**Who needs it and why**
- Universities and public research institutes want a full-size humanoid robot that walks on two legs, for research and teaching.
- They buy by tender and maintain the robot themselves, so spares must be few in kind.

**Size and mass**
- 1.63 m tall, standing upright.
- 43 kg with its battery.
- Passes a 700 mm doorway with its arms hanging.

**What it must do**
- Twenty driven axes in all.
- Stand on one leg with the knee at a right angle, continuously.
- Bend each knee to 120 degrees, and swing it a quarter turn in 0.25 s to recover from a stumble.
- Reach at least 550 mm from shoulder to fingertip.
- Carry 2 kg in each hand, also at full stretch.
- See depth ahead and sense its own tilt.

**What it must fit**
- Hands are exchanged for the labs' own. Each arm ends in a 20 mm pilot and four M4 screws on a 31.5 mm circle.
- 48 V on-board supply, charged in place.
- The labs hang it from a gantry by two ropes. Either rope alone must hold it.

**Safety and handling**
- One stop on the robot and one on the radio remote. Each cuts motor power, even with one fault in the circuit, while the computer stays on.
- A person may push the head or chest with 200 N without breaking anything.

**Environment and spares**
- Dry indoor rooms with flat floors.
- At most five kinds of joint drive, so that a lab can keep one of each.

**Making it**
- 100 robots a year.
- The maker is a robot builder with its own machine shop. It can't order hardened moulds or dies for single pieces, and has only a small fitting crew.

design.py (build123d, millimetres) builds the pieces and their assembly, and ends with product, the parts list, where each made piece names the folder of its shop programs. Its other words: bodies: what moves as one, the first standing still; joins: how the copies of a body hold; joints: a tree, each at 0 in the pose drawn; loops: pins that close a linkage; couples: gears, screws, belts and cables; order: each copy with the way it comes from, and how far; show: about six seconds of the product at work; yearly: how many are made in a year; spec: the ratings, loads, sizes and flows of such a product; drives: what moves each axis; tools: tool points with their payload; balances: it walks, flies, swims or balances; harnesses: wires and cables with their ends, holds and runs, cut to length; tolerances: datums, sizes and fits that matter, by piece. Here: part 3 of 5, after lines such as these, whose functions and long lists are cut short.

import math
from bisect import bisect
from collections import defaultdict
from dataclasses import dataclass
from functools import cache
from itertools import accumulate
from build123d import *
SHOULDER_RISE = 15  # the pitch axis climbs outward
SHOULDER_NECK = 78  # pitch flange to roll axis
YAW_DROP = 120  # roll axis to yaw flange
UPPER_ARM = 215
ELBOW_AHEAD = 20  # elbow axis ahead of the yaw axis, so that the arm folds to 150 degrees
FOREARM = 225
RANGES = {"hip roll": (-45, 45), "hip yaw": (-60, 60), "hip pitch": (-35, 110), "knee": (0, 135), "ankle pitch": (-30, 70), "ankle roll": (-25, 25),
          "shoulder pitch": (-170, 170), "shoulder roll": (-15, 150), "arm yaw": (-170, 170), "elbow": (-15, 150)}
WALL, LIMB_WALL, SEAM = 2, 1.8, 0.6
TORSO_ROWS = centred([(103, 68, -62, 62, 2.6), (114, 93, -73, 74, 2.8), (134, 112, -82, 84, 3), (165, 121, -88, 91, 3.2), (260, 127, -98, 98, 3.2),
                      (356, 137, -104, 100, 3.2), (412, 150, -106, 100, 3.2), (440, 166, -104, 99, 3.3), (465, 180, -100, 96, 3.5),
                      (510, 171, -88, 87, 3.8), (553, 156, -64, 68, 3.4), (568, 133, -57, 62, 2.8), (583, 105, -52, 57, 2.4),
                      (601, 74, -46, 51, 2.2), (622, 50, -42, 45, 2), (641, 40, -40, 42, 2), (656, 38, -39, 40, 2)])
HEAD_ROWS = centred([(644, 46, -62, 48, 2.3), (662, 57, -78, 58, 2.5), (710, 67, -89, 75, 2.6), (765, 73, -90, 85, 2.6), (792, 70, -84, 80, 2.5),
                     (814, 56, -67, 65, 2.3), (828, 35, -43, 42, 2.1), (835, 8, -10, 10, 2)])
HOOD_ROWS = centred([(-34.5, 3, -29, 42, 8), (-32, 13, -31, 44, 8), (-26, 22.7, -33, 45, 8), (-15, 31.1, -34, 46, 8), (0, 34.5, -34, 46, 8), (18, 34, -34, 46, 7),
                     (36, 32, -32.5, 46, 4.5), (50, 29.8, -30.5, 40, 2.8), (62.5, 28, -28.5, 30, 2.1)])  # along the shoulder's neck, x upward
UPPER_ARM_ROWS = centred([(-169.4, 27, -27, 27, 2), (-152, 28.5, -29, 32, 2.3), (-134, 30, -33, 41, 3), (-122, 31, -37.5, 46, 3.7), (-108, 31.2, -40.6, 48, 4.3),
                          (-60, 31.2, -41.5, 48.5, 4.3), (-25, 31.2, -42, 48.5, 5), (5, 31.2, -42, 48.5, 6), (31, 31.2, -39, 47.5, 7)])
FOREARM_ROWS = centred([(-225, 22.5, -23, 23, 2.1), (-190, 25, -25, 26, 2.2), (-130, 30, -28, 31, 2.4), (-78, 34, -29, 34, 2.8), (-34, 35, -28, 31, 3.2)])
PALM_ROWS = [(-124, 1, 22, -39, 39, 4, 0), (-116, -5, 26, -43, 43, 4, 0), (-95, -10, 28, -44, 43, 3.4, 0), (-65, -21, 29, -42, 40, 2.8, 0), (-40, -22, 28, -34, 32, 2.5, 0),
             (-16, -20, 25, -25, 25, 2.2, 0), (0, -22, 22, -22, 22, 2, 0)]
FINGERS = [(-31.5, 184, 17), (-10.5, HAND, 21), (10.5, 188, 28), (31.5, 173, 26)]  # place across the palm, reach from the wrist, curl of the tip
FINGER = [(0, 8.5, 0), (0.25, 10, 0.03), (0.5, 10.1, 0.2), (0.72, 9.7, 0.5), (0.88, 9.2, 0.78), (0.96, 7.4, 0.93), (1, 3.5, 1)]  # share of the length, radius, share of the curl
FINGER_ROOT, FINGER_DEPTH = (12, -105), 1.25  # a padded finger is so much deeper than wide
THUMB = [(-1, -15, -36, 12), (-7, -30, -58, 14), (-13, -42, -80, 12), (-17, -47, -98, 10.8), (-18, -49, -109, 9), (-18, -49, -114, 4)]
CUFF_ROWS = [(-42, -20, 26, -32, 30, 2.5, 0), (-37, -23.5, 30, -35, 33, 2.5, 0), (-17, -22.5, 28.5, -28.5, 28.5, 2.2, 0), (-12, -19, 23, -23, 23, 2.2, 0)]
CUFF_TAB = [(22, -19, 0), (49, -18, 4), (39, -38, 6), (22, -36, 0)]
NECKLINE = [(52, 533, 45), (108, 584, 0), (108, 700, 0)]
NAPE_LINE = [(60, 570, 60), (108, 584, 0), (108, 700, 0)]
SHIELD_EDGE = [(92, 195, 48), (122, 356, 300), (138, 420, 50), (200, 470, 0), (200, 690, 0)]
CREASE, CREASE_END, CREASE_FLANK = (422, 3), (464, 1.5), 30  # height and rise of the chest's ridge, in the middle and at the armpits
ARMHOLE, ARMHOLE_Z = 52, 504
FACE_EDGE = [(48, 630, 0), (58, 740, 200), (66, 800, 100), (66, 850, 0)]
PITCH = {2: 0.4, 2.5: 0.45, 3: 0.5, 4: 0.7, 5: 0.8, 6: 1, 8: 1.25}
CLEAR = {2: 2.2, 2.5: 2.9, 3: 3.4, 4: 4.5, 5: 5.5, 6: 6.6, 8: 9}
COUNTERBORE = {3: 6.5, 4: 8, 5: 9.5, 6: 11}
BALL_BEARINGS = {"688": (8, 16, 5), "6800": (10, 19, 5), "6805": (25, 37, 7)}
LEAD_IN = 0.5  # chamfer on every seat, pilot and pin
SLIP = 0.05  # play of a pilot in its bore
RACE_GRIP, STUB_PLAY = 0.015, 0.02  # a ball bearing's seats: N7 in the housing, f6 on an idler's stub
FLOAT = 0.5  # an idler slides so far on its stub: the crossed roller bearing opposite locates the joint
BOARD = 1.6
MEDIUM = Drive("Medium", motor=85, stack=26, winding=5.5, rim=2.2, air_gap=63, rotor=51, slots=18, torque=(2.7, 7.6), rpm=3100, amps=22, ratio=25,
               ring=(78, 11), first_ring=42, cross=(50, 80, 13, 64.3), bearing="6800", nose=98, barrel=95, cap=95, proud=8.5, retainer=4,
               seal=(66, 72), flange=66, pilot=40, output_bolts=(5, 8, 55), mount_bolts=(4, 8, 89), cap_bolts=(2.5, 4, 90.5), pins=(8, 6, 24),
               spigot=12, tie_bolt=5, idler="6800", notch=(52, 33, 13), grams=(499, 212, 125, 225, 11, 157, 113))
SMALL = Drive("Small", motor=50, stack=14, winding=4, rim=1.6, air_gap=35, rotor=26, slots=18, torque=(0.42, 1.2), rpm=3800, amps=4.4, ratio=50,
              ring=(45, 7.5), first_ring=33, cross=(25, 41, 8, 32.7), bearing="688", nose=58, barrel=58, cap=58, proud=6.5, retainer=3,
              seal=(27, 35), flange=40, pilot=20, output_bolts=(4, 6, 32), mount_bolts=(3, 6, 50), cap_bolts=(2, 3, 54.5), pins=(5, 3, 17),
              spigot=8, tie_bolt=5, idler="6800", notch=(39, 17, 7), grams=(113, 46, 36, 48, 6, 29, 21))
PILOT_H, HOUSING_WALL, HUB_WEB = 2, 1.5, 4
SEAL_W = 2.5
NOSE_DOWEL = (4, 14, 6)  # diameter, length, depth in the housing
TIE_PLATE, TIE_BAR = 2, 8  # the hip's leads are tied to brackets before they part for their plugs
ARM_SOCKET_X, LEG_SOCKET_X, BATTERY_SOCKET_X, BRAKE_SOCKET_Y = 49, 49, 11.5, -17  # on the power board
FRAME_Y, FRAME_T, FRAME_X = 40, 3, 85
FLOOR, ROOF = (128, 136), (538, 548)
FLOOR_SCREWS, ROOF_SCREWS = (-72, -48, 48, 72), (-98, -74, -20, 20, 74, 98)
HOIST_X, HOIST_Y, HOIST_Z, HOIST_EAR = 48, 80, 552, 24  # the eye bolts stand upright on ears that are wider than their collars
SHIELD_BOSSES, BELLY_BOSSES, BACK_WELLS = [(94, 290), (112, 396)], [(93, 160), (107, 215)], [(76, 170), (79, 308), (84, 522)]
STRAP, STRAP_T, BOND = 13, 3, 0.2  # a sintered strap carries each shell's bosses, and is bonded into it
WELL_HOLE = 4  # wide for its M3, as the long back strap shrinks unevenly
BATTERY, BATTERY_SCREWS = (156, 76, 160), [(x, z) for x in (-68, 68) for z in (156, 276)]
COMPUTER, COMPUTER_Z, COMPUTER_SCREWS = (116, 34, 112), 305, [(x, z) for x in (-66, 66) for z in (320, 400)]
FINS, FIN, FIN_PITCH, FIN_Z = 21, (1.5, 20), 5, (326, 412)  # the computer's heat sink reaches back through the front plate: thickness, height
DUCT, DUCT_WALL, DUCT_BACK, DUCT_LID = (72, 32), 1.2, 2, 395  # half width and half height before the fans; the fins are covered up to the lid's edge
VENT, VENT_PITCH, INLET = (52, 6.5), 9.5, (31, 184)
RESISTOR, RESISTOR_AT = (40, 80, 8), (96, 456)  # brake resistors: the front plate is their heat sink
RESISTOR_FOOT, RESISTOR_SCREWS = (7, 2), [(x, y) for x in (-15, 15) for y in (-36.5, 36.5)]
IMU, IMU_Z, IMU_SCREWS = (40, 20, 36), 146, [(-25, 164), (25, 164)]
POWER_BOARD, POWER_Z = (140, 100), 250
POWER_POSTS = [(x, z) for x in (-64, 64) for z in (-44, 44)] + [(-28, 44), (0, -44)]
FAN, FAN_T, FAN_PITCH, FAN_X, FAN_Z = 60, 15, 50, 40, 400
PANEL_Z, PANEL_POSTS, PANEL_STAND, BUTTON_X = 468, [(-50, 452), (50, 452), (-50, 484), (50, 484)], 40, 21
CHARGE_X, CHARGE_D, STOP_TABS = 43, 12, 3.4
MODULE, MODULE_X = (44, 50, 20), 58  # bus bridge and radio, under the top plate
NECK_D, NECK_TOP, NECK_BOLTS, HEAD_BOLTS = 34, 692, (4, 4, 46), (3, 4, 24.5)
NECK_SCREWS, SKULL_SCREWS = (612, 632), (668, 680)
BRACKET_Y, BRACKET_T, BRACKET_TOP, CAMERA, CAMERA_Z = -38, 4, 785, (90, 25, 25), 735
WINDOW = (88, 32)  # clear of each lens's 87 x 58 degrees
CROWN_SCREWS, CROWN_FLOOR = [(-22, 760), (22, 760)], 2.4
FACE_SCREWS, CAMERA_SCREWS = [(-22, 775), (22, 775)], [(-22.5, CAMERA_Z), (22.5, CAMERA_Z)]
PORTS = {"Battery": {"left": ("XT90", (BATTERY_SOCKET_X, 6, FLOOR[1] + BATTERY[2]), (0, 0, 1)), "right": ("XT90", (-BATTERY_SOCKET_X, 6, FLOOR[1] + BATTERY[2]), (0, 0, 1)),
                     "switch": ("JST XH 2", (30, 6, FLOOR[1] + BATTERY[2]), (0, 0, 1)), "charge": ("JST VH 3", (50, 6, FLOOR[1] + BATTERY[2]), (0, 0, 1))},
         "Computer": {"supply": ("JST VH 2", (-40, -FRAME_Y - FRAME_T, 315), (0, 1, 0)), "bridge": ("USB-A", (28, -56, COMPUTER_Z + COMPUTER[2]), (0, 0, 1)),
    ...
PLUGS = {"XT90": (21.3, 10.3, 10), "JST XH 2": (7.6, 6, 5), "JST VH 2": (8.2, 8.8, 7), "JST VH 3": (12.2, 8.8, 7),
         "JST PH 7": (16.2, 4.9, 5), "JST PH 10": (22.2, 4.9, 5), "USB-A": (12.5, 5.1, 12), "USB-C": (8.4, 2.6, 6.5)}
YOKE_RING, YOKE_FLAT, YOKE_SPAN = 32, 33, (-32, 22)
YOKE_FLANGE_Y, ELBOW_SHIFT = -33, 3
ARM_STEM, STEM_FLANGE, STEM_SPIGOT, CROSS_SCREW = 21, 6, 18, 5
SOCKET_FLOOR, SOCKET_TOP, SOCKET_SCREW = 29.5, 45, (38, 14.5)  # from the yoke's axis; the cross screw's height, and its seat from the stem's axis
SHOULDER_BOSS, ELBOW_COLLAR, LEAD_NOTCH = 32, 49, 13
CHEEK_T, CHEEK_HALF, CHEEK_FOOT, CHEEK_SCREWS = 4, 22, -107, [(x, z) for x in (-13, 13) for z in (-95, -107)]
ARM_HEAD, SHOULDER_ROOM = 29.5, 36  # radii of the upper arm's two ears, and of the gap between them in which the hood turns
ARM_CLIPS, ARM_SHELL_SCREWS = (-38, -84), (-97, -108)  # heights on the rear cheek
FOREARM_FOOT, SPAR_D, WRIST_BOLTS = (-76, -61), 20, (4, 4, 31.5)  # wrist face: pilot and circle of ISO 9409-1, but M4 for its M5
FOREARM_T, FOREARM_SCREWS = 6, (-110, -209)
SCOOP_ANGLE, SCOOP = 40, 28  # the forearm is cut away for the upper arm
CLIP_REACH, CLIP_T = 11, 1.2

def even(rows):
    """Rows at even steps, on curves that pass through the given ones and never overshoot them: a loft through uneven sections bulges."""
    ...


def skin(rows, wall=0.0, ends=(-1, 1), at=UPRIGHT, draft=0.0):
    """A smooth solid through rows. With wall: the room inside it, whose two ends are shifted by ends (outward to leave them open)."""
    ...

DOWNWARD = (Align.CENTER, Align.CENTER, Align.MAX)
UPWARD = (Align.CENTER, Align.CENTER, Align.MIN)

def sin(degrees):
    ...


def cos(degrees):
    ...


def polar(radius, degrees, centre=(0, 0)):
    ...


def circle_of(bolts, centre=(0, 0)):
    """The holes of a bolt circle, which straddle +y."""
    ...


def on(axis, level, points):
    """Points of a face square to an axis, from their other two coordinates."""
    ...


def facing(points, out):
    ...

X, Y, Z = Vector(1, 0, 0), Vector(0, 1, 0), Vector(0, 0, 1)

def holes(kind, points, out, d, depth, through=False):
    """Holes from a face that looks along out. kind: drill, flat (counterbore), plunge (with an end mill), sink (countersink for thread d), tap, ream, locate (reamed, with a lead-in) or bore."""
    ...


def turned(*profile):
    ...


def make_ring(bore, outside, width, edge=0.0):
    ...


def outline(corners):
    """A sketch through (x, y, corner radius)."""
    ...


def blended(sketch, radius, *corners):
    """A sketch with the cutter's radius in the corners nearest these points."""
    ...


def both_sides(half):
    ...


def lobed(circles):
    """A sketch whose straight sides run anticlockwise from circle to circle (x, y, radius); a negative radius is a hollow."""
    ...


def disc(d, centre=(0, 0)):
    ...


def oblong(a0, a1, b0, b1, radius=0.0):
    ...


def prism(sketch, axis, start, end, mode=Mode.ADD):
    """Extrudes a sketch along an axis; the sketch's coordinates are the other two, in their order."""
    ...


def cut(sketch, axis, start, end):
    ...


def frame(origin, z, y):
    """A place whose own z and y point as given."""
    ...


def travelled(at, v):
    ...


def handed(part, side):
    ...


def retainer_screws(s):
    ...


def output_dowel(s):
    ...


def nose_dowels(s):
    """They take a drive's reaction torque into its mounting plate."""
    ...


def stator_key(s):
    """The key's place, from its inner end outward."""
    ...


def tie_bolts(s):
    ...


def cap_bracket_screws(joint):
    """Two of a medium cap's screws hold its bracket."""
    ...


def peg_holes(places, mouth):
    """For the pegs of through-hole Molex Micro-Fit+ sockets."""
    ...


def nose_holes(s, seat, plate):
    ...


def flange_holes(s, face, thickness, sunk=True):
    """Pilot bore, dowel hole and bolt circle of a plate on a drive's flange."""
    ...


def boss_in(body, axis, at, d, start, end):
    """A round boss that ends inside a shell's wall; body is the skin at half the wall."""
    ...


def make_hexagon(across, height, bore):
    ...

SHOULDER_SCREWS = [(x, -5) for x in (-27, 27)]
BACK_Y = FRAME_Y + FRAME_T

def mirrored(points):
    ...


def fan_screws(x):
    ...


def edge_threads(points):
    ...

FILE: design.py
def module_screws(x):
    return [(x + way * (MODULE[0] / 2 + 5), 0) for way in (1, -1)]


def make_frame_top():
    near, far, tip = HOIST_X - HOIST_EAR / 2, HOIST_X + HOIST_EAR / 2, HOIST_Y + HOIST_EAR / 2
    with BuildPart() as plate:
        prism(outline(both_sides([(106, -FRAME_Y, 0), (106, -24, 0), (92, -18, 6.5), (92, 18, 6.5), (106, 24, 0), (106, FRAME_Y, 0)])), "z", *ROOF)
        for way in (1, -1):
            prism(oblong(way * near, way * far, -14, tip, 11), "z", ROOF[0], HOIST_Z)
            cut(oblong(way * 54, way * 80, -26, 26, 6.5), "z", ROOF[0], HOIST_Z)
            for x in (near - 4.5, far + 4.5):  # reliefs at the roots of the hoisting ears
                cut(disc(9, (way * x, FRAME_Y)), "z", *ROOF)
        holes("bore", [(0, 0, ROOF[1])], Z, 32, 10, True)
        holes("tap", on("z", ROOF[1], circle_of(NECK_BOLTS)), Z, 4, 10, True)
        holes("tap", on("z", ROOF[1], module_screws(MODULE_X) + module_screws(-MODULE_X)), Z, 3, 10, True)
        holes("tap", on("z", HOIST_Z, mirrored([(HOIST_X, HOIST_Y)])), Z, 8, HOIST_Z - ROOF[0], True)
        edge_threads([(x, sum(ROOF) / 2) for x in ROOF_SCREWS])
    return plate.part


def make_shoulder_plate():
    with BuildPart() as plate:
        prism(oblong(-32, 32, -FRAME_Y, FRAME_Y), "z", -9, -1)
        holes("bore", [(0, 0, -9)], -Z, SMALL.nose, 9 - SMALL.proud)
        cut(disc(SMALL.flange + 1), "z", -9, 0)
        nose_holes(SMALL, Location(), SMALL.proud - 1)
        edge_threads(SHOULDER_SCREWS)
    return plate.part


def make_neck_post():
    foot, r = ROOF[1], NECK_D / 2
    with BuildPart() as post:
        turned((r - 3, foot - 2), (16 - SLIP / 2, foot - 2, LEAD_IN), (16 - SLIP / 2, foot), (28, foot), (28, foot + 4, 0.5), (r, foot + 4), (r, NECK_TOP, 0.5), (9, NECK_TOP),
               (9, NECK_TOP - 7), (r - 3, NECK_TOP - 7))
        holes("drill", on("z", foot, circle_of(NECK_BOLTS)), -Z, CLEAR[4], 4, True)
        holes("tap", on("z", NECK_TOP, circle_of(HEAD_BOLTS)), Z, 3, 7, True)
        holes("tap", on("y", r, [(0, z) for z in NECK_SCREWS + SKULL_SCREWS]), Y, 3, 3.5, True)
    return post.part


def make_head_bracket():
    with BuildPart() as bracket:
        prism(outline([(20, NECK_TOP, 0), (20, NECK_TOP + BRACKET_T, 0), (BRACKET_Y, NECK_TOP + BRACKET_T, BRACKET_T), (BRACKET_Y, BRACKET_TOP, 0),
                       (BRACKET_Y - BRACKET_T, BRACKET_TOP, 0), (BRACKET_Y - BRACKET_T, NECK_TOP, 2 * BRACKET_T)]), "x", -28, 28)
        holes("drill", [(0, 0, NECK_TOP + BRACKET_T)], Z, 18, BRACKET_T, True)
        holes("drill", on("z", NECK_TOP + BRACKET_T, circle_of(HEAD_BOLTS)), Z, CLEAR[3], BRACKET_T, True)
        holes("drill", [(0, BRACKET_Y, CAMERA_Z)], Y, 20, BRACKET_T, True)
        holes("drill", on("y", BRACKET_Y, FACE_SCREWS + CAMERA_SCREWS), Y, CLEAR[3], BRACKET_T, True)
        holes("tap", on("y", BRACKET_Y, CROWN_SCREWS), Y, 3, BRACKET_T, True)
    return bracket.part


def make_power_board():
    w, h = POWER_BOARD
    with BuildPart() as board:
        prism(oblong(-w / 2, w / 2, -h / 2, h / 2), "z", 0, BOARD)
        holes("drill", on("z", BOARD, POWER_POSTS), Z, 3.2, BOARD, True)
        peg_holes((ARM_SOCKET_X, -ARM_SOCKET_X), h / 2)
        holes("drill", on("z", BOARD, mirrored([(w / 2 - 8.65, BRAKE_SOCKET_Y)])), Z, 3, BOARD, True)  # pegs of sockets Molex Mega-Fit 76825-0002
    return board.part


def make_switch_panel():
    y = BACK_Y + PANEL_STAND
    with BuildPart() as panel:
        prism(oblong(-56, 56, PANEL_Z - 22, PANEL_Z + 22, 5), "y", y, y + 2)
        holes("drill", on("y", y + 2, PANEL_POSTS), Y, CLEAR[3], 2, True)
        holes("drill", on("y", y + 2, mirrored([(BUTTON_X, PANEL_Z)])), Y, 16.2, 2, True)  # 16 mm panel holes, IEC 60947-5-1
        holes("drill", [(CHARGE_X, y + 2, PANEL_Z)], Y, CHARGE_D + 0.2, 2, True)  # GX12 socket
    return panel.part


# ---------------------------------------------------------------- Torso shells and head
SHELL_DRAFT = 2.5


@cache
def torso(wall=0.0, swells=0):
    """With wall: the room inside a sheet of even thickness, whose corners are sharper than the skin's. swells: above (1) or below (-1) the chest's crease."""
    def shaped(z, _, side, front, back, n, mid):
        half, corner = (side + back) / 2, 2 ** (0.5 - 1 / n[0])
        deeper, wider = (abs(swells) * rise * min(max(1 + swells * (z - at) / CREASE_FLANK, 0), 2.5) ** 2 for at, rise in (CREASE, CREASE_END))
        return z, -side - wider, side + wider, front - deeper, back + deeper, 1 / (0.5 - math.log2((half * corner - wall) / (half - wall))), mid

    return skin([shaped(*row) for row in even(TORSO_ROWS)], wall, (0.2, 1), draft=SHELL_DRAFT)


def panel(half, grown=0.0):
    """A front outline from its left half, moved outward and down by grown."""
    return outline(both_sides([(x + grown, z - grown, r) for x, z, r in half]))


@cache
def chest_skin(wall=0.0):
    """The crease across the chest is the edge where two skins cross."""
    with BuildPart() as chest:
        add(torso(wall, swells=1))
        add(torso(wall, swells=-1), mode=Mode.INTERSECT)
    return chest.part


def shield_outline():
    return panel(SHIELD_EDGE) - panel(NECKLINE, SEAM)


def belly_outline():
    return oblong(-190, 190, 103.5, 436) - panel(SHIELD_EDGE, SEAM)


def back_outline():
    with BuildSketch(mode=Mode.PRIVATE) as sheet:
        add(oblong(-200, 200, 103.5, 690) - panel(NAPE_LINE, SEAM))
        with BuildSketch(mode=Mode.SUBTRACT):  # vents, buttons, hoisting eyes, cable ways and screws
            with Locations(*mirrored([(FAN_X, FAN_Z), INLET])), GridLocations(0, VENT_PITCH, 1, 6):
                SlotOverall(*VENT)
            with Locations((-BUTTON_X, PANEL_Z)):
                Circle(15.8)
            with Locations(((BUTTON_X + CHARGE_X) / 2, PANEL_Z)):
                SlotCenterToCenter(CHARGE_X - BUTTON_X, 26)
            with Locations(*mirrored([(HOIST_X, ROOF[0] + 24)])):
                RectangleRounded(HOIST_EAR + 3, 60, 9)
            with Locations(*mirrored([(56, 104)])):
                RectangleRounded(34, 30, 9)
            with Locations(*mirrored([(176, ARMHOLE_Z)])):
                RectangleRounded(58, ARMHOLE + 2, 15)
            with Locations(*mirrored(BACK_WELLS)):
                Circle(4)
    return sheet.sketch


def formed_shell(body, trim, way):
    """A half of the torso's skin, before (-1) or behind (1) the seam, trimmed to an outline of the front view."""
    with BuildPart() as shell:
        prism(trim, "y", *sorted((way * SEAM, way * 130)))
        add(body(WALL), mode=Mode.SUBTRACT)
        add(body(), mode=Mode.INTERSECT)
    return shell.part


def make_chest_shield():
    with BuildPart() as shield:
        add(formed_shell(chest_skin, shield_outline(), -1))
        cut(disc(ARMHOLE, (0, ARMHOLE_Z)), "x", -200, 200)
    return shield.part


def make_torso_front():
    return formed_shell(torso, belly_outline(), -1)


def make_back_shell():
    return formed_shell(torso, back_outline(), 1)


def strap(bosses, across, way):
    """Runs from boss to boss on each side, and across from one of them, along the inside of the skin."""
    with BuildSketch(mode=Mode.PRIVATE) as bands:
        for a, b in [*zip(mirrored(bosses), mirrored(bosses[1:])), mirrored([across])]:
            add(lobed([(*a, STRAP / 2), (*b, STRAP / 2)]))
    prism(bands.sketch, "y", *sorted((way * BACK_Y, way * 130)))
    add(torso(WALL + STRAP_T), mode=Mode.SUBTRACT)


def make_front_strap(bosses):
    """Cored bosses reach from it to the frame; an insert sits in each mouth"""
    with BuildPart() as carrier:
        strap(bosses, bosses[0], -1)
        for at in mirrored(bosses):
            prism(disc(8, at), "y", -130, -BACK_Y)
            cut(disc(4, at), "y", -130, -BACK_Y)
        add(torso(WALL + BOND), mode=Mode.INTERSECT)
    return carrier.part


def make_back_strap():
    """Wells for the screws reach from it to the frame, and two tubes lead the fans' air out to the vents"""
    with BuildPart() as carrier:
        prism(oblong(-BACK_WELLS[1][0], BACK_WELLS[1][0], FAN_Z - FAN_PITCH / 2, FAN_Z + FAN_PITCH / 2), "y", BACK_Y, 130)
        strap(BACK_WELLS, BACK_WELLS[1], 1)
        for x, z in mirrored([(FAN_X, FAN_Z)]):
            for half, mode in ((FAN / 2, Mode.ADD), (FAN / 2 - DUCT_WALL, Mode.SUBTRACT)):
                prism(oblong(x - half, x + half, z - half, z + half, half - 26), "y", BACK_Y + SEAM / 2, 130, mode)
        for at in mirrored(BACK_WELLS):
            prism(disc(11, at), "y", BACK_Y, 130)
            cut(disc(7.6, at), "y", BACK_Y + 2, 130)
            cut(disc(WELL_HOLE, at), "y", BACK_Y, 130)
        add(torso(WALL + BOND), mode=Mode.INTERSECT)
    return carrier.part


def make_air_duct():
    """All that the fans draw comes in at the lower vents, passes the power board and rises between the computer's fins"""
    (half, high), sink, tips = DUCT, FINS * FIN_PITCH / 2, FIN[1] - BACK_Y + 0.5
    front, back = SEAM / 2 - FRAME_Y, FRAME_Y - FAN_T
    with BuildPart() as duct:
        prism(oblong(-half, half, FAN_Z - high, FAN_Z + high, 5), "y", front, back)
        cut(oblong(DUCT_WALL - half, half - DUCT_WALL, FAN_Z - high + DUCT_WALL, FAN_Z + high - DUCT_WALL, 5 - DUCT_WALL), "y", front, back - DUCT_BACK)
        prism(oblong(-sink, sink, front, tips + DUCT_WALL), "z", FIN_Z[0], DUCT_LID)
        cut(oblong(DUCT_WALL - sink, sink - DUCT_WALL, front, tips), "z", FIN_Z[0], DUCT_LID)
        for way in (1, -1):
            cut(disc(FAN - 3, (way * FAN_X, FAN_Z)), "y", back - DUCT_BACK, back)
            holes("drill", on("y", back, fan_screws(way * FAN_X)), Y, CLEAR[3], DUCT_BACK, True)
            cut(disc(COUNTERBORE[3], (way * (FAN_X - FAN_PITCH / 2), FAN_Z - FAN_PITCH / 2)), "y", tips, tips + DUCT_WALL)  # for the driver
    return duct.part


def screw_wells(body, heights):
    """Wells from the back down to the neck post"""
    for z in heights:
        boss_in(body, "y", (0, z), 10.5, NECK_D / 2, 120)
        cut(disc(COUNTERBORE[3], (0, z)), "y", NECK_D / 2 + 3, 120)
        cut(disc(CLEAR[3], (0, z)), "y", 0, 120)


def make_neck_cover():
    with BuildPart() as cover:
        prism(panel(NECKLINE), "y", -130, SEAM / 2)
        prism(panel(NAPE_LINE), "y", SEAM / 2, 130)
        add(torso(), mode=Mode.INTERSECT)
        add(torso(WALL), mode=Mode.SUBTRACT)
        screw_wells(torso(WALL / 2), NECK_SCREWS)
    return cover.part


@cache
def head_shell():
    with BuildPart() as head:
        add(skin(HEAD_ROWS))
        add(skin(HEAD_ROWS, WALL, (WALL, -WALL)), mode=Mode.SUBTRACT)
        with BuildSketch(Plane.XY.offset(HEAD_ROWS[0][0])):
            with Locations((0, 1)):
                Ellipse(41, 42)
        extrude(amount=5, mode=Mode.SUBTRACT)
    return head.part


def camera_window(grown=0.0):
    return oblong(-WINDOW[0] / 2 - grown, WINDOW[0] / 2 + grown, CAMERA_Z - WINDOW[1] / 2 - grown, CAMERA_Z + WINDOW[1] / 2 + grown)


def make_visor():
    with BuildPart() as face:
        add(head_shell())
        prism(panel(FACE_EDGE), "y", -120, -2, Mode.INTERSECT)
        cut(camera_window(0.1), "y", -120, 0)
        for at in FACE_SCREWS:
            boss_in(skin(HEAD_ROWS, WALL / 2, (1, -1)), "y", at, 9, -120, BRACKET_Y - BRACKET_T)
        holes("flat", on("y", BRACKET_Y - BRACKET_T, FACE_SCREWS), Y, 4, 7)
    return face.part


def make_camera_window():
    with BuildPart() as window:  # smoked, flush in the black face
        add(head_shell())
        prism(camera_window(), "y", -120, 0, Mode.INTERSECT)
    return window.part


def make_skull():
    with BuildPart() as skull:
        add(head_shell())
        cut(panel(FACE_EDGE, SEAM), "y", -120, -2 + SEAM)
        screw_wells(skin(HEAD_ROWS, WALL / 2, (1, -1)), SKULL_SCREWS)
        for at in CROWN_SCREWS:  # two long wells tie the crown to the head bracket
            boss_in(skin(HEAD_ROWS, WALL / 2, (1, -1)), "y", at, 12, BRACKET_Y, 120)
            cut(disc(7, at), "y", BRACKET_Y + CROWN_FLOOR, 120)
            cut(disc(CLEAR[3], at), "y", BRACKET_Y, 0)
    return skull.part


# ---------------------------------------------------------------- Bought electrics and fittings
def sockets(unit):
    for plug, at, out in PORTS[unit].values():
        with Locations(Plane(at, x_dir=X, z_dir=out)):
            Box(*PLUGS[plug], align=DOWNWARD, mode=Mode.SUBTRACT)
            if plug == "XT90":
                with GridLocations(11, 0, 2, 1):
                    Cylinder(2.25, PLUGS[plug][2], align=DOWNWARD)


def make_battery():
    w, d, h = BATTERY
    with BuildPart() as pack:
        prism(oblong(-w / 2, w / 2, FLOOR[1], FLOOR[1] + h, 5), "y", -FRAME_Y, d - FRAME_Y)
        cut(oblong(-60, 60, FLOOR[1], FLOOR[1] + h), "y", -FRAME_Y, 2 - FRAME_Y)  # the case bears on its two end frames only
        cut(oblong(-60, 60, FLOOR[1], FLOOR[1] + 2), "y", -FRAME_Y, d - FRAME_Y)
        holes("flat", on("y", -FRAME_Y, BATTERY_SCREWS), -Y, 4, 9)
        sockets("Battery")
    return pack.part


def make_eared_case(unit, size, bottom, screws):
    """A case on the front of the frame, with ears for its screws."""
    w, d, h = size
    with BuildPart() as case:
        prism(oblong(-w / 2, w / 2, bottom, bottom + h, 4), "y", -BACK_Y - d, -BACK_Y)
        for x, z in screws:
            prism(lobed([(x, z, 5), (0, z, 5)]), "y", -BACK_Y - 3, -BACK_Y)
        holes("drill", on("y", -BACK_Y - 3, screws), -Y, CLEAR[3], 3, True)
        sockets(unit)
    return case.part


def make_computer():
    with BuildPart() as computer:
        add(make_eared_case("Computer", COMPUTER, COMPUTER_Z, COMPUTER_SCREWS))
        with BuildSketch(Plane.XY.offset(FIN_Z[0])):
            with Locations((0, FIN[1] / 2 - BACK_Y)), GridLocations(FIN_PITCH, 0, FINS, 1):
                Rectangle(*FIN)
        extrude(amount=FIN_Z[1] - FIN_Z[0])
    return computer.part


def make_brake_resistor():
    (w, length, h), (foot, base) = RESISTOR, RESISTOR_FOOT
    with BuildPart() as resistor:
        prism(oblong(-w / 2, w / 2, -length / 2, length / 2, 2), "z", 0, base)
        prism(outline(both_sides([(w / 2, 0, 0), (w / 2, h, 2)])), "y", foot - length / 2, length / 2 - foot)
        holes("drill", on("z", base, RESISTOR_SCREWS), Z, CLEAR[3], base, True)
    return resistor.part


def make_inertial_unit():
    return make_eared_case("Inertial unit", IMU, IMU_Z, IMU_SCREWS)


def make_module(unit):
    w, d, h = MODULE
    with BuildPart() as case:
        prism(oblong(-w / 2, w / 2, -d / 2, d / 2, 3), "z", -h, 0)
        prism(lobed([(*at, 4) for at in module_screws(0)]), "z", -2, 0)
        holes("drill", on("z", 0, module_screws(0)), Z, CLEAR[3], 2, True)
        sockets(unit)
    return case.part


def make_bus_bridge():
    return make_module("Bus bridge")


def make_radio_stop():
    with BuildPart() as radio:
        add(make_module("Radio stop"))
        prism(disc(8, (0, -15)), "z", -MODULE[2] - 45, -MODULE[2])  # aerial
    return radio.part


def make_depth_camera():
    w, d, h = CAMERA
    with BuildPart() as camera:
        prism(oblong(-w / 2, w / 2, CAMERA_Z - h / 2, CAMERA_Z + h / 2, 12), "y", BRACKET_Y - BRACKET_T - d, BRACKET_Y - BRACKET_T)
        holes("flat", on("y", BRACKET_Y - BRACKET_T, CAMERA_SCREWS), Y, 3, 6)
        holes("flat", on("y", BRACKET_Y - BRACKET_T - d, [(x, CAMERA_Z) for x in (-25, -8, 25)]), -Y, 9, 1)
        sockets("Depth camera")
    return camera.part


def make_fan_frame():
    with BuildPart() as fan:
        prism(oblong(-FAN / 2, FAN / 2, -FAN / 2, FAN / 2, 4) - disc(FAN - 3), "z", 0, FAN_T)
        prism(disc(29), "z", 0, 2)
        prism(oblong(-FAN / 2 + 1, FAN / 2 - 1, -1.2, 1.2) + oblong(-1.2, 1.2, -FAN / 2 + 1, FAN / 2 - 1), "z", 0, 2)
        prism(disc(8), "z", 0, 10)
        with GridLocations(FAN_PITCH, FAN_PITCH, 2, 2):
            Cylinder(1.75, FAN_T, align=UPWARD, mode=Mode.SUBTRACT)
    return fan.part


def make_fan_rotor():
    with BuildPart() as rotor:
        turned((4.05, 2.5), (14.5, 2.5), (14.5, FAN_T - 1, 1), (0, FAN_T - 1), (0, 10.05), (4.05, 10.05))
        with Locations((0, 0, 8.2)), PolarLocations(20, 7):
            Box(13.5, 14, 1, rotation=(40, 0, 0))
    return rotor.part


def make_stop_button_body():
    with BuildPart() as body:
        turned((0, -28), (7.5, -28), (7.5, -9.5), (8, -9.5), (8, 0), (10, 0), (10, 5), (5.05, 5), (5.05, -4), (0, -4))
        with Locations((0, 0, -28)), GridLocations(STOP_TABS, 0, 4, 1):
            Box(0.5, 2.8, 6, align=DOWNWARD)
    return body.part


def make_stop_button_head():
    with BuildPart() as head:
        turned((0, 0), (5, 0), (5, 13), (12, 14), (15, 19), (15, 27, 3), (0, 27))
    return head.part


def make_power_switch_body():
    with BuildPart() as body:
        turned((0, -26), (7, -26), (7, -15), (8, -15), (8, 0), (9, 0), (9, 2, 0.6), (6.05, 2), (6.05, -5.5), (0, -5.5))
        with Locations((-4, 0, -26), (4, 0, -26)):
            Box(0.5, 2.8, 7, align=DOWNWARD)
    return body.part


def make_power_switch_button():
    return make_ring(0, 12, 5.3, 0.3)


def make_panel_nut():
    return make_hexagon(19, 3, 16)


def make_charge_socket():
    with BuildPart() as body:
        turned((0, -10), (CHARGE_D / 2, -10), (CHARGE_D / 2, 0), (7.5, 0), (7.5, 1.5), (CHARGE_D / 2, 1.5), (CHARGE_D / 2, 7, 0.5), (4.6, 7), (4.6, 0), (0, 0))
        with Locations((-2, 0, -15), (2, 0, -15)):
            Cylinder(0.6, 20, align=UPWARD)
    return body.part


def make_socket_nut():
    return make_hexagon(15, 3, CHARGE_D)


def make_eye_bolt():
    with BuildPart() as eye:
        turned((0, -13), (4, -13), (4, 0), (10, 0), (10, 3), (5, 6), (0, 6))
        with Locations(Pos(0, 0, 18.5) * Rot(90, 0, 0)):
            Torus(14, 4)
    return eye.part


def make_standoff(length):
    with BuildPart() as post:
        add(make_hexagon(5.5, length, 3))
        prism(disc(3), "z", -6, length - 6)
    return post.part


def make_board_standoff():
    return make_standoff(8)


def make_panel_standoff():
    return make_standoff(PANEL_STAND)


def make_insert(d, length):
    with BuildPart() as insert:
        turned((d / 2, 0), (d / 2 + 0.5, 0), (d / 2 + 0.5, -length), (d / 2, -length))
    return insert.part


def make_clip(d):
    """P-clip: its screw stands at the origin, the cable runs along x."""
    eye = (CLIP_REACH, d / 2 + CLIP_T)
    with BuildPart() as clip:
        prism(oblong(-5, 5, -5, CLIP_REACH), "z", 0, 2 * CLIP_T)
        prism(disc(d + 2 * CLIP_T, eye), "x", -5, 5)
        cut(disc(d, eye), "x", -5, 5)
        cut(disc(CLEAR[3]), "z", 0, 2 * CLIP_T)
    return clip.part


# ---------------------------------------------------------------- Arm
SHOULDER_PITCH_FACE = frame((0, 0, SHOULDER_NECK), -Z, Y)
SHOULDER_ROLL_SEAT = frame((0, YOKE_FLANGE_Y, 0), -Y, Z)  # the plugs point along the neck, under the hood
ARM_YAW_SEAT = frame((0, 0, -YAW_DROP), -Z, Y)
ELBOW_SEAT = frame((0, YOKE_FLANGE_Y, 0), -Y, (sin(30), 0, cos(30)))
ELBOW_FACE = frame((-YOKE_FLANGE_Y - ELBOW_SHIFT, 0, 0), X, Z)
ELBOW_STEM = (ELBOW_AHEAD, -ELBOW_SHIFT)
REAR_CHEEK_Y = YOKE_FLANGE_Y - SMALL.z_back + FLOAT
HOOD_BACK, HOOD_TIE_SLANT, HOOD_SCREWS = 45, 50, [(-25.5, 27), (25.5, 27)]
HOOD_TIE, NECK_TIE, STEM_TIE, TIE_SLOT = (-7, 40.4, 35), (-18.9, -5, 42), (*polar(ARM_STEM / 2 + 2.8, 150), -161), (2, 4.5)


def make_stem(length):
    """Its flange lies on z = 0; length: from there to the axis of the yoke that it carries."""
    spigot, shoulder, end = (STEM_SPIGOT - SLIP) / 2, length - SOCKET_TOP, length - SOCKET_FLOOR
    with BuildPart() as stem:
        turned((0, PILOT_H + 0.5), (SMALL.pilot / 2, PILOT_H + 0.5), (SMALL.pilot / 2, 0, LEAD_IN), (SMALL.flange / 2 + 1.5, 0), (SMALL.flange / 2 + 1.5, STEM_FLANGE, 0.5),
               (ARM_STEM / 2, STEM_FLANGE), (ARM_STEM / 2, shoulder), (spigot, shoulder), (spigot, end, LEAD_IN), (0, end))
        holes("sink", on("z", STEM_FLANGE, circle_of(SMALL.output_bolts)), Z, SMALL.output_bolts[0], STEM_FLANGE, True)
        holes("drill", on("z", 0, output_dowel(SMALL)), -Z, SMALL.dowel + 0.1, STEM_FLANGE, True)
        holes("drill", [(0, spigot, length - SOCKET_SCREW[0])], Y, CROSS_SCREW + 0.2, 2 * spigot, True)
    return stem.part


def make_shoulder_stem():
    return make_stem(SHOULDER_NECK)


def make_elbow_stem():
    return make_stem(UPPER_ARM - YAW_DROP)


def make_arm_yoke(seat, centre, boss, out):
    """A ring round one drive, with a socket for the stem from the drive before. The cross screw goes in from out."""
    height, head = SOCKET_SCREW
    crossing = lambda reach: [tuple(Vector(*centre, height) + out * reach)]

    def flank(way):
        """The ring runs up to the boss in a hollow, or straight where the boss overhangs it."""
        edge = centre[0] + way * boss / 2
        if abs(edge) > YOKE_RING:
            return edge, YOKE_FLAT - 0.5, 0.5
        return edge + way * 9, math.sqrt((YOKE_RING + 9) ** 2 - (edge + way * 9) ** 2), -8.5

    with BuildPart() as yoke:
        prism(lobed([(0, 0, YOKE_RING), flank(1), (centre[0], SOCKET_TOP, boss / 2 + 0.5), flank(-1)]) & oblong(-50, 50, -50, YOKE_FLAT), "y", *YOKE_SPAN)
        prism(disc(boss, centre), "z", YOKE_FLAT, SOCKET_TOP)
        holes("bore", [(0, YOKE_SPAN[1], 0)], Y, SMALL.nose, YOKE_SPAN[1] - YOKE_FLANGE_Y - SMALL.proud)
        cut(disc(SMALL.flange + 1), "y", *YOKE_SPAN)
        nose_holes(SMALL, seat, SMALL.proud - 1)
        holes("locate", [(*centre, SOCKET_TOP)], Z, STEM_SPIGOT, SOCKET_TOP - SOCKET_FLOOR + (0.5 if centre[0] else 3), not centre[0])
        holes("flat", crossing(boss / 2), out, COUNTERBORE[CROSS_SCREW], boss / 2 - head)
        holes("drill", crossing(head), out, CROSS_SCREW + 0.2, head - 8, True)
        holes("tap", crossing(head), out, CROSS_SCREW, head + 17, boss < 34)
    return yoke.part


def make_shoulder_yoke():
    return make_arm_yoke(SHOULDER_ROLL_SEAT, (0, 0), SHOULDER_BOSS, -Y)


def make_elbow_yoke(side):
    x, y = ELBOW_STEM
    with BuildPart() as yoke:
        add(make_arm_yoke(ELBOW_SEAT, ELBOW_STEM, ELBOW_COLLAR, X))
        corners = [(way * YOKE_RING, side_y, 1) for way, side_y in zip((1, -1, -1, 1), (YOKE_SPAN[1], YOKE_SPAN[1], YOKE_SPAN[0], YOKE_SPAN[0]))]
        prism(lobed([(x, y, ELBOW_COLLAR / 2 + 1), *corners]), "z", -40, 50, Mode.INTERSECT)  # the point of the elbow is rounded
        cut(lobed([(x, y + reach, LEAD_NOTCH / 2) for reach in (20, 40)]), "z", YOKE_FLAT, SOCKET_TOP)  # the lead comes out here
    return handed(yoke.part, side)


def hood_half(start, end):
    """What lies between two planes across the roll axis. The two halves close round the yoke and the wound lead."""
    with BuildPart() as half:
        add(skin(HOOD_ROWS))
        prism(oblong(-50, 50, -50, 70), "y", start, end, Mode.INTERSECT)
        with BuildPart(mode=Mode.SUBTRACT):
            add(skin(HOOD_ROWS[4:], LIMB_WALL, (8, 1)))
            prism(oblong(-50, 50, -50, 70), "y", YOKE_SPAN[0] + LIMB_WALL, HOOD_BACK - LIMB_WALL, Mode.INTERSECT)
            for x, z in HOOD_SCREWS:
                cut(lobed([(x, z, 4), (2 * x, z, 4)]), "y", -40, 4)
        cut(lobed([(0, 0, YOKE_RING + 0.15), *[(way * SHOULDER_BOSS / 2, YOKE_FLAT - 0.5, 0.9) for way in (1, -1)]]), "y", -40, YOKE_SPAN[1])
        cut(disc(SMALL.cap + 1), "y", 0, 60)
    return half.part


def make_hood_front():
    with BuildPart() as hood:
        add(hood_half(YOKE_SPAN[0], 0))
        for way in (1, -1):  # two ribs bear on the yoke's boss
            prism(oblong(*sorted((way * 6, way * 10)), YOKE_SPAN[0] + 1, 0) - disc(SHOULDER_BOSS), "z", YOKE_FLAT + 0.5, YOKE_FLAT + 4)
        (x, y, z), (wide, long) = NECK_TIE, TIE_SLOT
        bridge = oblong(-40, x - 2.8, -40, 0) - oblong(x - 5.5 - wide, x - 5.5, y - long / 2, y + long / 2)
        bridge = prism(bridge, "z", z - 2, z + 2, Mode.PRIVATE) & skin(HOOD_ROWS, LIMB_WALL / 2)
        add([bridge, bridge.mirror(Plane.YZ)])  # for the lead's tie, one on each arm
        holes("flat", on("y", 0, HOOD_SCREWS), Y, 4, 7)
    return hood.part

@cache
def left_hood_back():
    first, last = (v - SHOULDER_RISE for v in RANGES["shoulder roll"])
    with BuildPart() as hood:
        add(hood_half(0, HOOD_BACK))
        cut(lobed([(*polar(-60, angle), 25.5) for angle in (first, (first + last) / 2, last)]), "y", REAR_CHEEK_Y - SEAM, 60)  # the rear cheek swings here
        for at in HOOD_SCREWS:
            cut(disc(COUNTERBORE[3], at), "y", 4, 60)
            cut(disc(CLEAR[3], at), "y", 0, 4)
        cut(oblong(-SMALL.notch[0] / 2, SMALL.notch[0] / 2, 0, YOKE_FLAT + 1), "y", YOKE_SPAN[1], REAR_CHEEK_Y)  # room for the plugs
        (x, y, z), (wide, long) = HOOD_TIE, TIE_SLOT
        for edge in (-2.5 - wide, 2.5):  # for the lead's tie
            cut(Pos(x, z) * Rot(0, 0, HOOD_TIE_SLANT) * oblong(edge, edge + wide, -long / 2, long / 2), "y", y, 60)
    return hood.part


def make_hood_back(side):
    return handed(left_hood_back(), side)


def make_front_cheek():
    face = YOKE_FLANGE_Y - CHEEK_T
    with BuildPart() as cheek:
        prism(lobed([(0, 0, CHEEK_HALF), (-13, CHEEK_FOOT, 6), (13, CHEEK_FOOT, 6)]), "y", face, YOKE_FLANGE_Y)
        prism(disc(2 * ARM_HEAD) & oblong(-CHEEK_HALF, CHEEK_HALF, 0, 40), "y", face, YOKE_FLANGE_Y)  # its crown closes the cover's ear
        flange_holes(SMALL, SHOULDER_ROLL_SEAT, CHEEK_T)
        cut(oblong(-11, 11, -82, -36, 6.5), "y", face, YOKE_FLANGE_Y)
        holes("sink", on("y", face, CHEEK_SCREWS), -Y, 4, CHEEK_T, True)
    return cheek.part


def make_rear_cheek():
    face, plugs = REAR_CHEEK_Y + CHEEK_T, -YAW_DROP - SMALL.z_board + 4
    _, race, width = BALL_BEARINGS[SMALL.idler]
    with BuildPart() as cheek:
        prism(lobed([(0, 0, 15), (-10, plugs, 12), (-13, CHEEK_FOOT, 6), (13, CHEEK_FOOT, 6), (10, plugs, 12)]), "y", REAR_CHEEK_Y, face)
        prism(disc(race + 6), "y", face, REAR_CHEEK_Y + width + 1)
        holes("bore", [(0, REAR_CHEEK_Y, 0)], -Y, race - RACE_GRIP, width)
        cut(disc(race - 3), "y", REAR_CHEEK_Y, 50)
        cut(oblong(-16.5, 16.5, plugs - 15, plugs + 15, 3.5), "y", REAR_CHEEK_Y, face)  # a finger's way to the yaw drive's plugs
        holes("sink", on("y", face, CHEEK_SCREWS), Y, 4, CHEEK_T, True)
        holes("tap", on("y", face, [(0, z) for z in ARM_CLIPS + ARM_SHELL_SCREWS]), Y, 3, CHEEK_T, True)
    return cheek.part


def make_arm_cradle():
    floor, top = 1 - YAW_DROP, CHEEK_SCREWS[0][1] + 6
    with BuildPart() as cradle:
        bridge = oblong(-18, 18, YOKE_FLANGE_Y, REAR_CHEEK_Y)
        prism(blended(bridge + disc(SMALL.nose + 0.4), 6.5, *mirrored([(18, 23), (18, -23)])), "z", floor, SMALL.proud - YAW_DROP)
        prism(bridge, "z", floor, top)
        holes("bore", [(0, 0, top)], Z, SMALL.nose, top + YAW_DROP - SMALL.proud)
        cut(disc(SMALL.flange + 1), "z", floor, top)
        nose_holes(SMALL, ARM_YAW_SEAT, SMALL.proud - 1)
        holes("tap", on("y", YOKE_FLANGE_Y, CHEEK_SCREWS), -Y, 4, 9, True)
        holes("tap", on("y", REAR_CHEEK_Y, CHEEK_SCREWS), Y, 4, 9.5, True)
    return cradle.part


@cache
def left_upper_arm():
    """One sleeve from the shoulder to the elbow. It slides on from below, and is screwed from behind."""
    seat, screws = REAR_CHEEK_Y + CHEEK_T, [(0, z) for z in ARM_SHELL_SCREWS]
    neck = polar(SHOULDER_NECK, 180 + SHOULDER_RISE - RANGES["shoulder roll"][0])
    with BuildPart() as cover:
        add(skin(UPPER_ARM_ROWS))
        add(skin(UPPER_ARM_ROWS, 1.6), mode=Mode.SUBTRACT)
        cut(oblong(-50, 50, 0, 50) - disc(2 * ARM_HEAD), "y", -60, 60)
        cut(lobed([(0, 0, SHOULDER_ROOM), (*neck, 29.5)]), "y", YOKE_FLANGE_Y, HOOD_BACK + SEAM)
        cut(oblong(-CHEEK_HALF - 0.3, CHEEK_HALF + 0.3, -40, 50), "y", YOKE_FLANGE_Y - CHEEK_T - 0.2, 0)
        for at in screws:
            boss_in(skin(UPPER_ARM_ROWS, 0.8), "y", at, 9.5, seat, 60)
            cut(disc(COUNTERBORE[3], at), "y", seat + 2.5, 60)
            cut(disc(CLEAR[3], at), "y", seat, 60)
    return cover.part


def make_upper_arm(side):
    return handed(left_upper_arm(), side)


def make_forearm_bracket():
    """Its own z is the elbow's axis, from the drive's flange; the forearm runs along -y."""
    (low, high), centre = FOREARM_FOOT, -ELBOW_FACE.position.X
    with BuildPart() as bracket:
        prism(lobed([(0, 0, 22), (-43, -55, -30), (-12, low + 1, 1), (12, low + 1, 1), (43, -55, -30)]), "z", 0, FOREARM_T)
        prism(outline(both_sides([(13, low, 1), (13, high, 2.5)])), "z", centre - 14, 0)
        flange_holes(SMALL, Location(), FOREARM_T)
        holes("ream", [(0, low, centre)], -Y, SPAR_D, high - low, True)
        holes("drill", [(0, (low + high) / 2, centre - 14)], -Z, CLEAR[4], 6, True)
        holes("tap", [(0, (low + high) / 2, FOREARM_T)], Z, 4, FOREARM_T - centre - 9, True)
    return bracket.part


def make_forearm_spar():
    r, top = SPAR_D / 2 - SLIP / 2, FOREARM_FOOT[1]
    with BuildPart() as spar:
        turned((7.5, -FOREARM - 3), (r, -FOREARM - 3, LEAD_IN), (r, -FOREARM), (20, -FOREARM), (20, 4 - FOREARM, 0.5), (r, 4 - FOREARM), (r, top, LEAD_IN), (7.5, top))
        holes("drill", on("z", -FOREARM, circle_of(WRIST_BOLTS)), -Z, CLEAR[4], 4, True)
        holes("drill", [(r, 0, sum(FOREARM_FOOT) / 2)], X, 4.2, 2 * r, True)
        holes("drill", [(0, r, FOREARM_SCREWS[0])], Y, CLEAR[3], 2 * r, True)
        holes("tap", [(0, r, FOREARM_SCREWS[1])], Y, 3, 2 * r, True)
    return spar.part


def scoop(near, far):
    """The side view of what lies between two distances from a line through the elbow, at the scoop's angle."""
    corner = lambda t, d: (d * cos(SCOOP_ANGLE) - t * sin(SCOOP_ANGLE), -d * sin(SCOOP_ANGLE) - t * cos(SCOOP_ANGLE), 0)
    return outline([corner(0, near), corner(120, near), corner(120, far), corner(0, far)])


def bracket_slot():
    cut(outline(both_sides([(13.6, FOREARM_FOOT[0] - SEAM, 0), (13.6, -56, 0), (18, -30, 0)])), "x", ELBOW_FACE.position.X - SEAM, 50)


@cache
def make_forearm_shell(way):
    span, seat = lambda a, b: sorted((way * a, way * b)), SPAR_D / 2 - SLIP / 2
    with BuildPart() as shell:
        add(skin(FOREARM_ROWS))
        add(skin(FOREARM_ROWS, LIMB_WALL), mode=Mode.SUBTRACT)
        prism(oblong(-50, 50, SEAM - FOREARM, 0), "y", *span(SEAM / 2, 60), Mode.INTERSECT)
        cut(scoop(-20, SCOOP + 2), "x", -50, 50)
        bracket_slot()
        for z in FOREARM_SCREWS:
            boss_in(skin(FOREARM_ROWS, LIMB_WALL / 2), "y", (0, z), 10, *span(seat, 60))
            if way < 0 and z == FOREARM_SCREWS[0]:
                holes("flat", [(0, -seat, z)], Y, 4, 9)
            else:
                cut(disc(COUNTERBORE[3], (0, z)), "y", *span(seat + 4, 60))
                cut(disc(CLEAR[3], (0, z)), "y", -60, 60)
    return shell.part


def make_forearm_front(side):
    return handed(make_forearm_shell(-1), side)


def make_forearm_back(side):
    return handed(make_forearm_shell(1), side)


def make_elbow_guard(side):
    with BuildPart() as guard:
        add(skin(FOREARM_ROWS))
        prism(scoop(SCOOP, SCOOP + 1.95), "x", -50, 50, Mode.INTERSECT)
        bracket_slot()
    return handed(guard.part, side)


def digit(stations):
    """A finger through (x, y, z, half width)."""
    return Solid.make_loft([Wire([Edge.make_ellipse(FINGER_DEPTH * r, r, Plane((x, y, z)))]) for x, y, z, r in stations])


@cache
def left_hand():
    """The hand in the shape of its glove"""
    x, root = FINGER_ROOT
    with BuildPart() as hand:
        add(skin(PALM_ROWS))
        for y, reach, curl in FINGERS:
            add(digit([(x - curl * bent, y, root - (reach + root) * along, r) for along, r, bent in FINGER]))
        add(digit(THUMB))
        add(skin(CUFF_ROWS))
        prism(outline(CUFF_TAB), "y", -9, -1)
        add(skin(PALM_ROWS[1:6], 3, (4, 0)), mode=Mode.SUBTRACT)
        cut(disc(SPAR_D + 0.3), "z", -20, 0)
        holes("flat", on("z", 0, circle_of(WRIST_BOLTS)), Z, 5, 9)
    return hand.part


def make_hand(side):
    return handed(left_hand(), side)


# ---------------------------------------------------------------- Putting it together
PLACES, BODIES, SCREWS = defaultdict(list), defaultdict(list, trunk=[]), {}
JOINS, JOINTS, LOOPS, COUPLES, DRIVES, HARNESSES, TOOLS = [], [], [], [], [], [], []
FLIP = Rot(0, 180, 0)
HEADS = {"cap": ("Cap screw", "ISO4762"), "button": ("Button screw", "ISO7380"), "sunk": ("Countersunk screw", "ISO10642")}


class Bench:
    """A sub-assembly and the order of its steps. Places are given for the left limb; side = -1 mirrors them."""

    def __init__(self, name, side=1):
        self.name, self.side, self.steps = name, side, []

    def point(self, at, p=(0, 0, 0)):
        x, y, z = travelled(at, p)
        return [round(self.side * x, 4), round(y, 4), round(z, 4)]

    def way(self, at, v):
        x, y, z = (travelled(at, v) - at.position).normalized()
        return [round(self.side * x, 6), round(y, 6), round(z, 6)]

    def place(self, piece, body, at):
        if self.side < 0:
            x, y, z = at.position
            at = frame((-x, y, z), self.way(at, Z), self.way(at, Y))
        PLACES[piece].append(at)
        BODIES[body].append(f"{piece}-{len(PLACES[piece])}")
        return BODIES[body][-1]

    def put(self, copies, at=None, way=Z, travel=40):
        placed = any("put" in step for step in self.steps)
        self.steps.append({"put": copies, **({"from": self.way(at, way), "travel": travel} if placed else {})})
        return copies

    def fit(self, piece, body, at, way=Z, travel=40):
        return self.put([self.place(piece, body, at)], at, way, travel)[0]

    def take(self, other, at=None, way=Z, travel=120):
        self.steps.append({"group": other.name, "steps": other.steps})
        self.put(["@" + other.name], at, way, travel)

    def screws(self, head, d, length, body, at, points, out, aside=None):
        """aside: the screws come in from there, where the way along their axis is shut."""
        kind, standard = HEADS[head]
        piece = f"{kind} M{d}x{length}"
        SCREWS[piece] = (standard, d, length)
        copies = self.put([self.place(piece, body, at * spot) for spot in facing(points, out)], at, out, length + 2)
        if aside:
            self.steps[-1] = {"put": copies, "path": [[v * (length + 2) for v in self.way(at, out)], list(aside)]}

    def bearing(self, number, outer_body, inner_body, at, way=Z, travel=30):
        """A ball bearing that stands on z = 0 of at: its outer and its inner ring."""
        return self.put([self.place(f"Bearing {number} {ring} ring", body, at) for ring, body in (("outer", outer_body), ("inner", inner_body))], at, way, travel)

    def hinge(self, name, parent, child, at, axis, limits=None, pose=0):
        """The same angle moves both limbs alike; limits count from upright."""
        JOINTS.append({"name": name, "type": "hinge", "on": parent, "moves": child, "at": self.point(at), "axis": [self.side * v for v in self.way(at, axis)],
                       **({"range": [round(v - pose, 2) for v in limits]} if limits else {})})


def join(how, *pairs):
    JOINS.extend([a, b, how] for a, b in pairs)


class JointDrive(Bench):
    """One drive, built on its own bench: fixed is the body that holds its housing, output the one on its flange; at and out place the two."""

    def __init__(self, s, joint, side, fixed, output, at, out):
        super().__init__(f"{joint} drive", side)
        self.s, self.at, self.out, self.joint, self.fixed, self.output = s, at, out, joint, fixed, output
        n, rotor_body, level = s.name, f"{joint} rotor", lambda z: at * Pos(0, 0, z)
        width, self.kind = BALL_BEARINGS[s.bearing][2], "Knee" if "knee" in joint else n

        spindle, gears = Bench(f"{joint} spindle", side), Bench(f"{joint} gears", side)
        sun = spindle.fit(f"{n} sun shaft", rotor_body, at)  # it stands on the anvil while its bearings and hub are pressed on
        races = [spindle.bearing(s.bearing, fixed, rotor_body, level(s.z_races - k * width), -Z) for k in (1, 2)]
        shield = spindle.fit(f"{n} end shield", fixed, at, -Z, 50)
        hub = spindle.fit(f"{n} rotor hub", rotor_body, at, -Z)
        ring, train = gears.put([self.place(f"{n} ring gear", fixed, at), self.place(f"{n} planet train", output, out)])
        gears.take(spindle, at, -Z, 60)
        magnet = gears.fit("Output encoder magnet", output, level(s.z_magnet), -Z, 10)

        self.housing = self.fit(f"{n} housing", fixed, at)
        for x, y in nose_dowels(s):
            join("press", (self.fit("Dowel 4x14", fixed, at * Pos(x, y, s.z_bearing - 1 - NOSE_DOWEL[2])), self.housing))
        key = self.fit("Dowel 2x4", fixed, at * stator_key(s), Z, 10)
        outer, inner = self.put([self.place(f"{n} output bearing {k} ring", body, level(s.z_carrier)) for k, body in (("outer", fixed), ("inner", output))], at)
        retainer = self.fit(f"{n} retainer", fixed, at)
        self.screws("sunk", 3, 8 if s is SMALL else 10, fixed, at, on("z", -s.proud, retainer_screws(s)), Z)
        seal = self.fit(f"{n} lip seal", fixed, level(-s.proud - SEAL_W))
        face = Bench(f"{joint} flange", side)
        flange = face.fit(f"{n} output flange", output, out)
        dowel = face.fit(f"Dowel {s.dowel}x8", output, out * Pos(*output_dowel(s)[0], -5))
        self.take(face, out, Z, 40)  # the anvil backs the inner ring through the empty housing
        self.take(gears, at, -Z, 90)  # the flange is turned until the carrier's pins enter, before the ring grips
        self.screws("cap", s.tie_bolt, 10 if s is SMALL else 16, output, out, on("z", s.z_bearing + 2, tie_bolts(s)), Z)
        self.stator = self.fit(f"{n} stator", fixed, at, -Z, 60)  # before the magnets, which the hub then guides
        self.rotor = self.fit(f"{n} magnet rotor", rotor_body, level(s.z_rotor_end), -Z)
        code_disc = self.fit("Rotor code disc", rotor_body, level(s.z_disc), -Z, 10)
        self.board = self.fit(f"{self.kind} driver board", fixed, level(s.z_board) * FLIP)
        self.fit(f"{n} board cord", fixed, level(s.z_board) * FLIP)
        lid = Bench(f"{joint} cap", side)
        cap = lid.fit(f"{n} cap", fixed, at)
        join("glue", (lid.fit(f"{self.kind} bezel", fixed, level(s.z_board) * FLIP, Y), cap))
        if s is not SMALL:
            join("glue", (lid.fit("Gap pad", fixed, at * Pos(0, s.bridge_y, s.z_ceiling)), cap))
        self.take(lid, at, -Z, 40)
        longer = cap_bracket_screws(joint) if s is MEDIUM else []
        self.screws("cap", s.cap_bolts[0], 8, fixed, at, on("z", s.z_back + 3, [p for p in circle_of(s.cap_bolts) if p not in longer]), -Z)
        if longer:
            strip = at * frame((0, 0, s.z_back - TIE_PLATE / 2), X, Y)
            self.bracket = self.fit("Roll bracket", fixed, at, -Z, 10) if "roll" in joint else self.fit("Yaw bracket", fixed, strip, X, 10)
            self.screws("cap", s.cap_bolts[0], 12, fixed, at, on("z", s.z_back - TIE_PLATE, longer), -Z)

        join("glue", (self.stator, self.housing), (shield, ring), (self.rotor, hub), (code_disc, hub), (hub, sun), (magnet, train))
        # Seal, dowels and the sun's journal get their grip from their own tolerances, and are drawn at nominal size
        join("press", (ring, self.housing), (shield, self.housing), (seal, retainer), (flange, inner), (dowel, flange), (key, self.housing), (hub, sun),
             *[(race[0], shield) for race in races], *[(race[1], sun) for race in races])
        join("solder", (self.stator, self.board))
        self.mesh = [sun, train]

    def bolt_nose(self, bench, plate):
        """The screws that go through a plate of this thickness and the retainer into the housing."""
        s = self.s
        bench.screws("sunk", s.mount_bolts[0], 20 if s is MEDIUM else 16, self.fixed, self.at, on("z", plate - s.proud, circle_of(s.mount_bolts)), Z)

    def bolt_flange(self, bench, head, length, grip):
        bench.screws(head, self.s.output_bolts[0], length, self.output, self.out, on("z", grip, circle_of(self.s.output_bolts)), Z)

    def bolt_collar(self, bench, centre, points, aside=0):
        """The screws through a large drive's collar. centre: the middle of the collar's back, with x along the axis."""
        for y, z in points:
            bench.screws("button", 4, 12, self.fixed, centre, [(0, y, z)], -X, aside and (0, math.copysign(aside, y), 0))

    def turns(self, limits=None, pose=0, sense=1):
        """The flange's hinge, and the rotor that follows it."""
        self.hinge(self.joint, self.fixed, self.output, self.at, Z * sense, limits, pose)
        self.hinge(f"{self.joint} rotor", self.fixed, f"{self.joint} rotor", self.at * Pos(0, 0, self.s.z_races - 5), Z * sense)
        COUPLES.append({"follows": f"{self.joint} rotor", "drive": self.joint, "ratio": self.s.ratio, "between": self.mesh, "unit": True})

    def powers(self, axis=None, motors=1, **more):
        s = self.s
        DRIVES.append({"joint": axis or self.joint, "by": [self.stator, self.rotor], "rated": s.rated * motors, "peak": s.peak * motors,
                       "speed": s.rpm * 6 // s.ratio, "brake": False, **more})


def made(material, finish, folder=None):
    return {"material": material, "finish": finish, "folder": folder}


def bought(what, material, finish, grams, **more):
    return {"bought": what, "material": material, "finish": finish, "grams": grams, **more}


def tapped(d, points, out, depth):
    return [{"male": False, "d": d, "pitch": PITCH[d], "from": list(p), "to": list(Vector(p) - out * depth)} for p in points]


AL, STEEL, PIN_STEEL = "aluminium 7075-T6", "alloy steel 42CrMo4", "case-hardening steel 16MnCr5"
BLACK_AL, BARE_AL = made(AL, "black anodised"), made(AL, "aluminium")
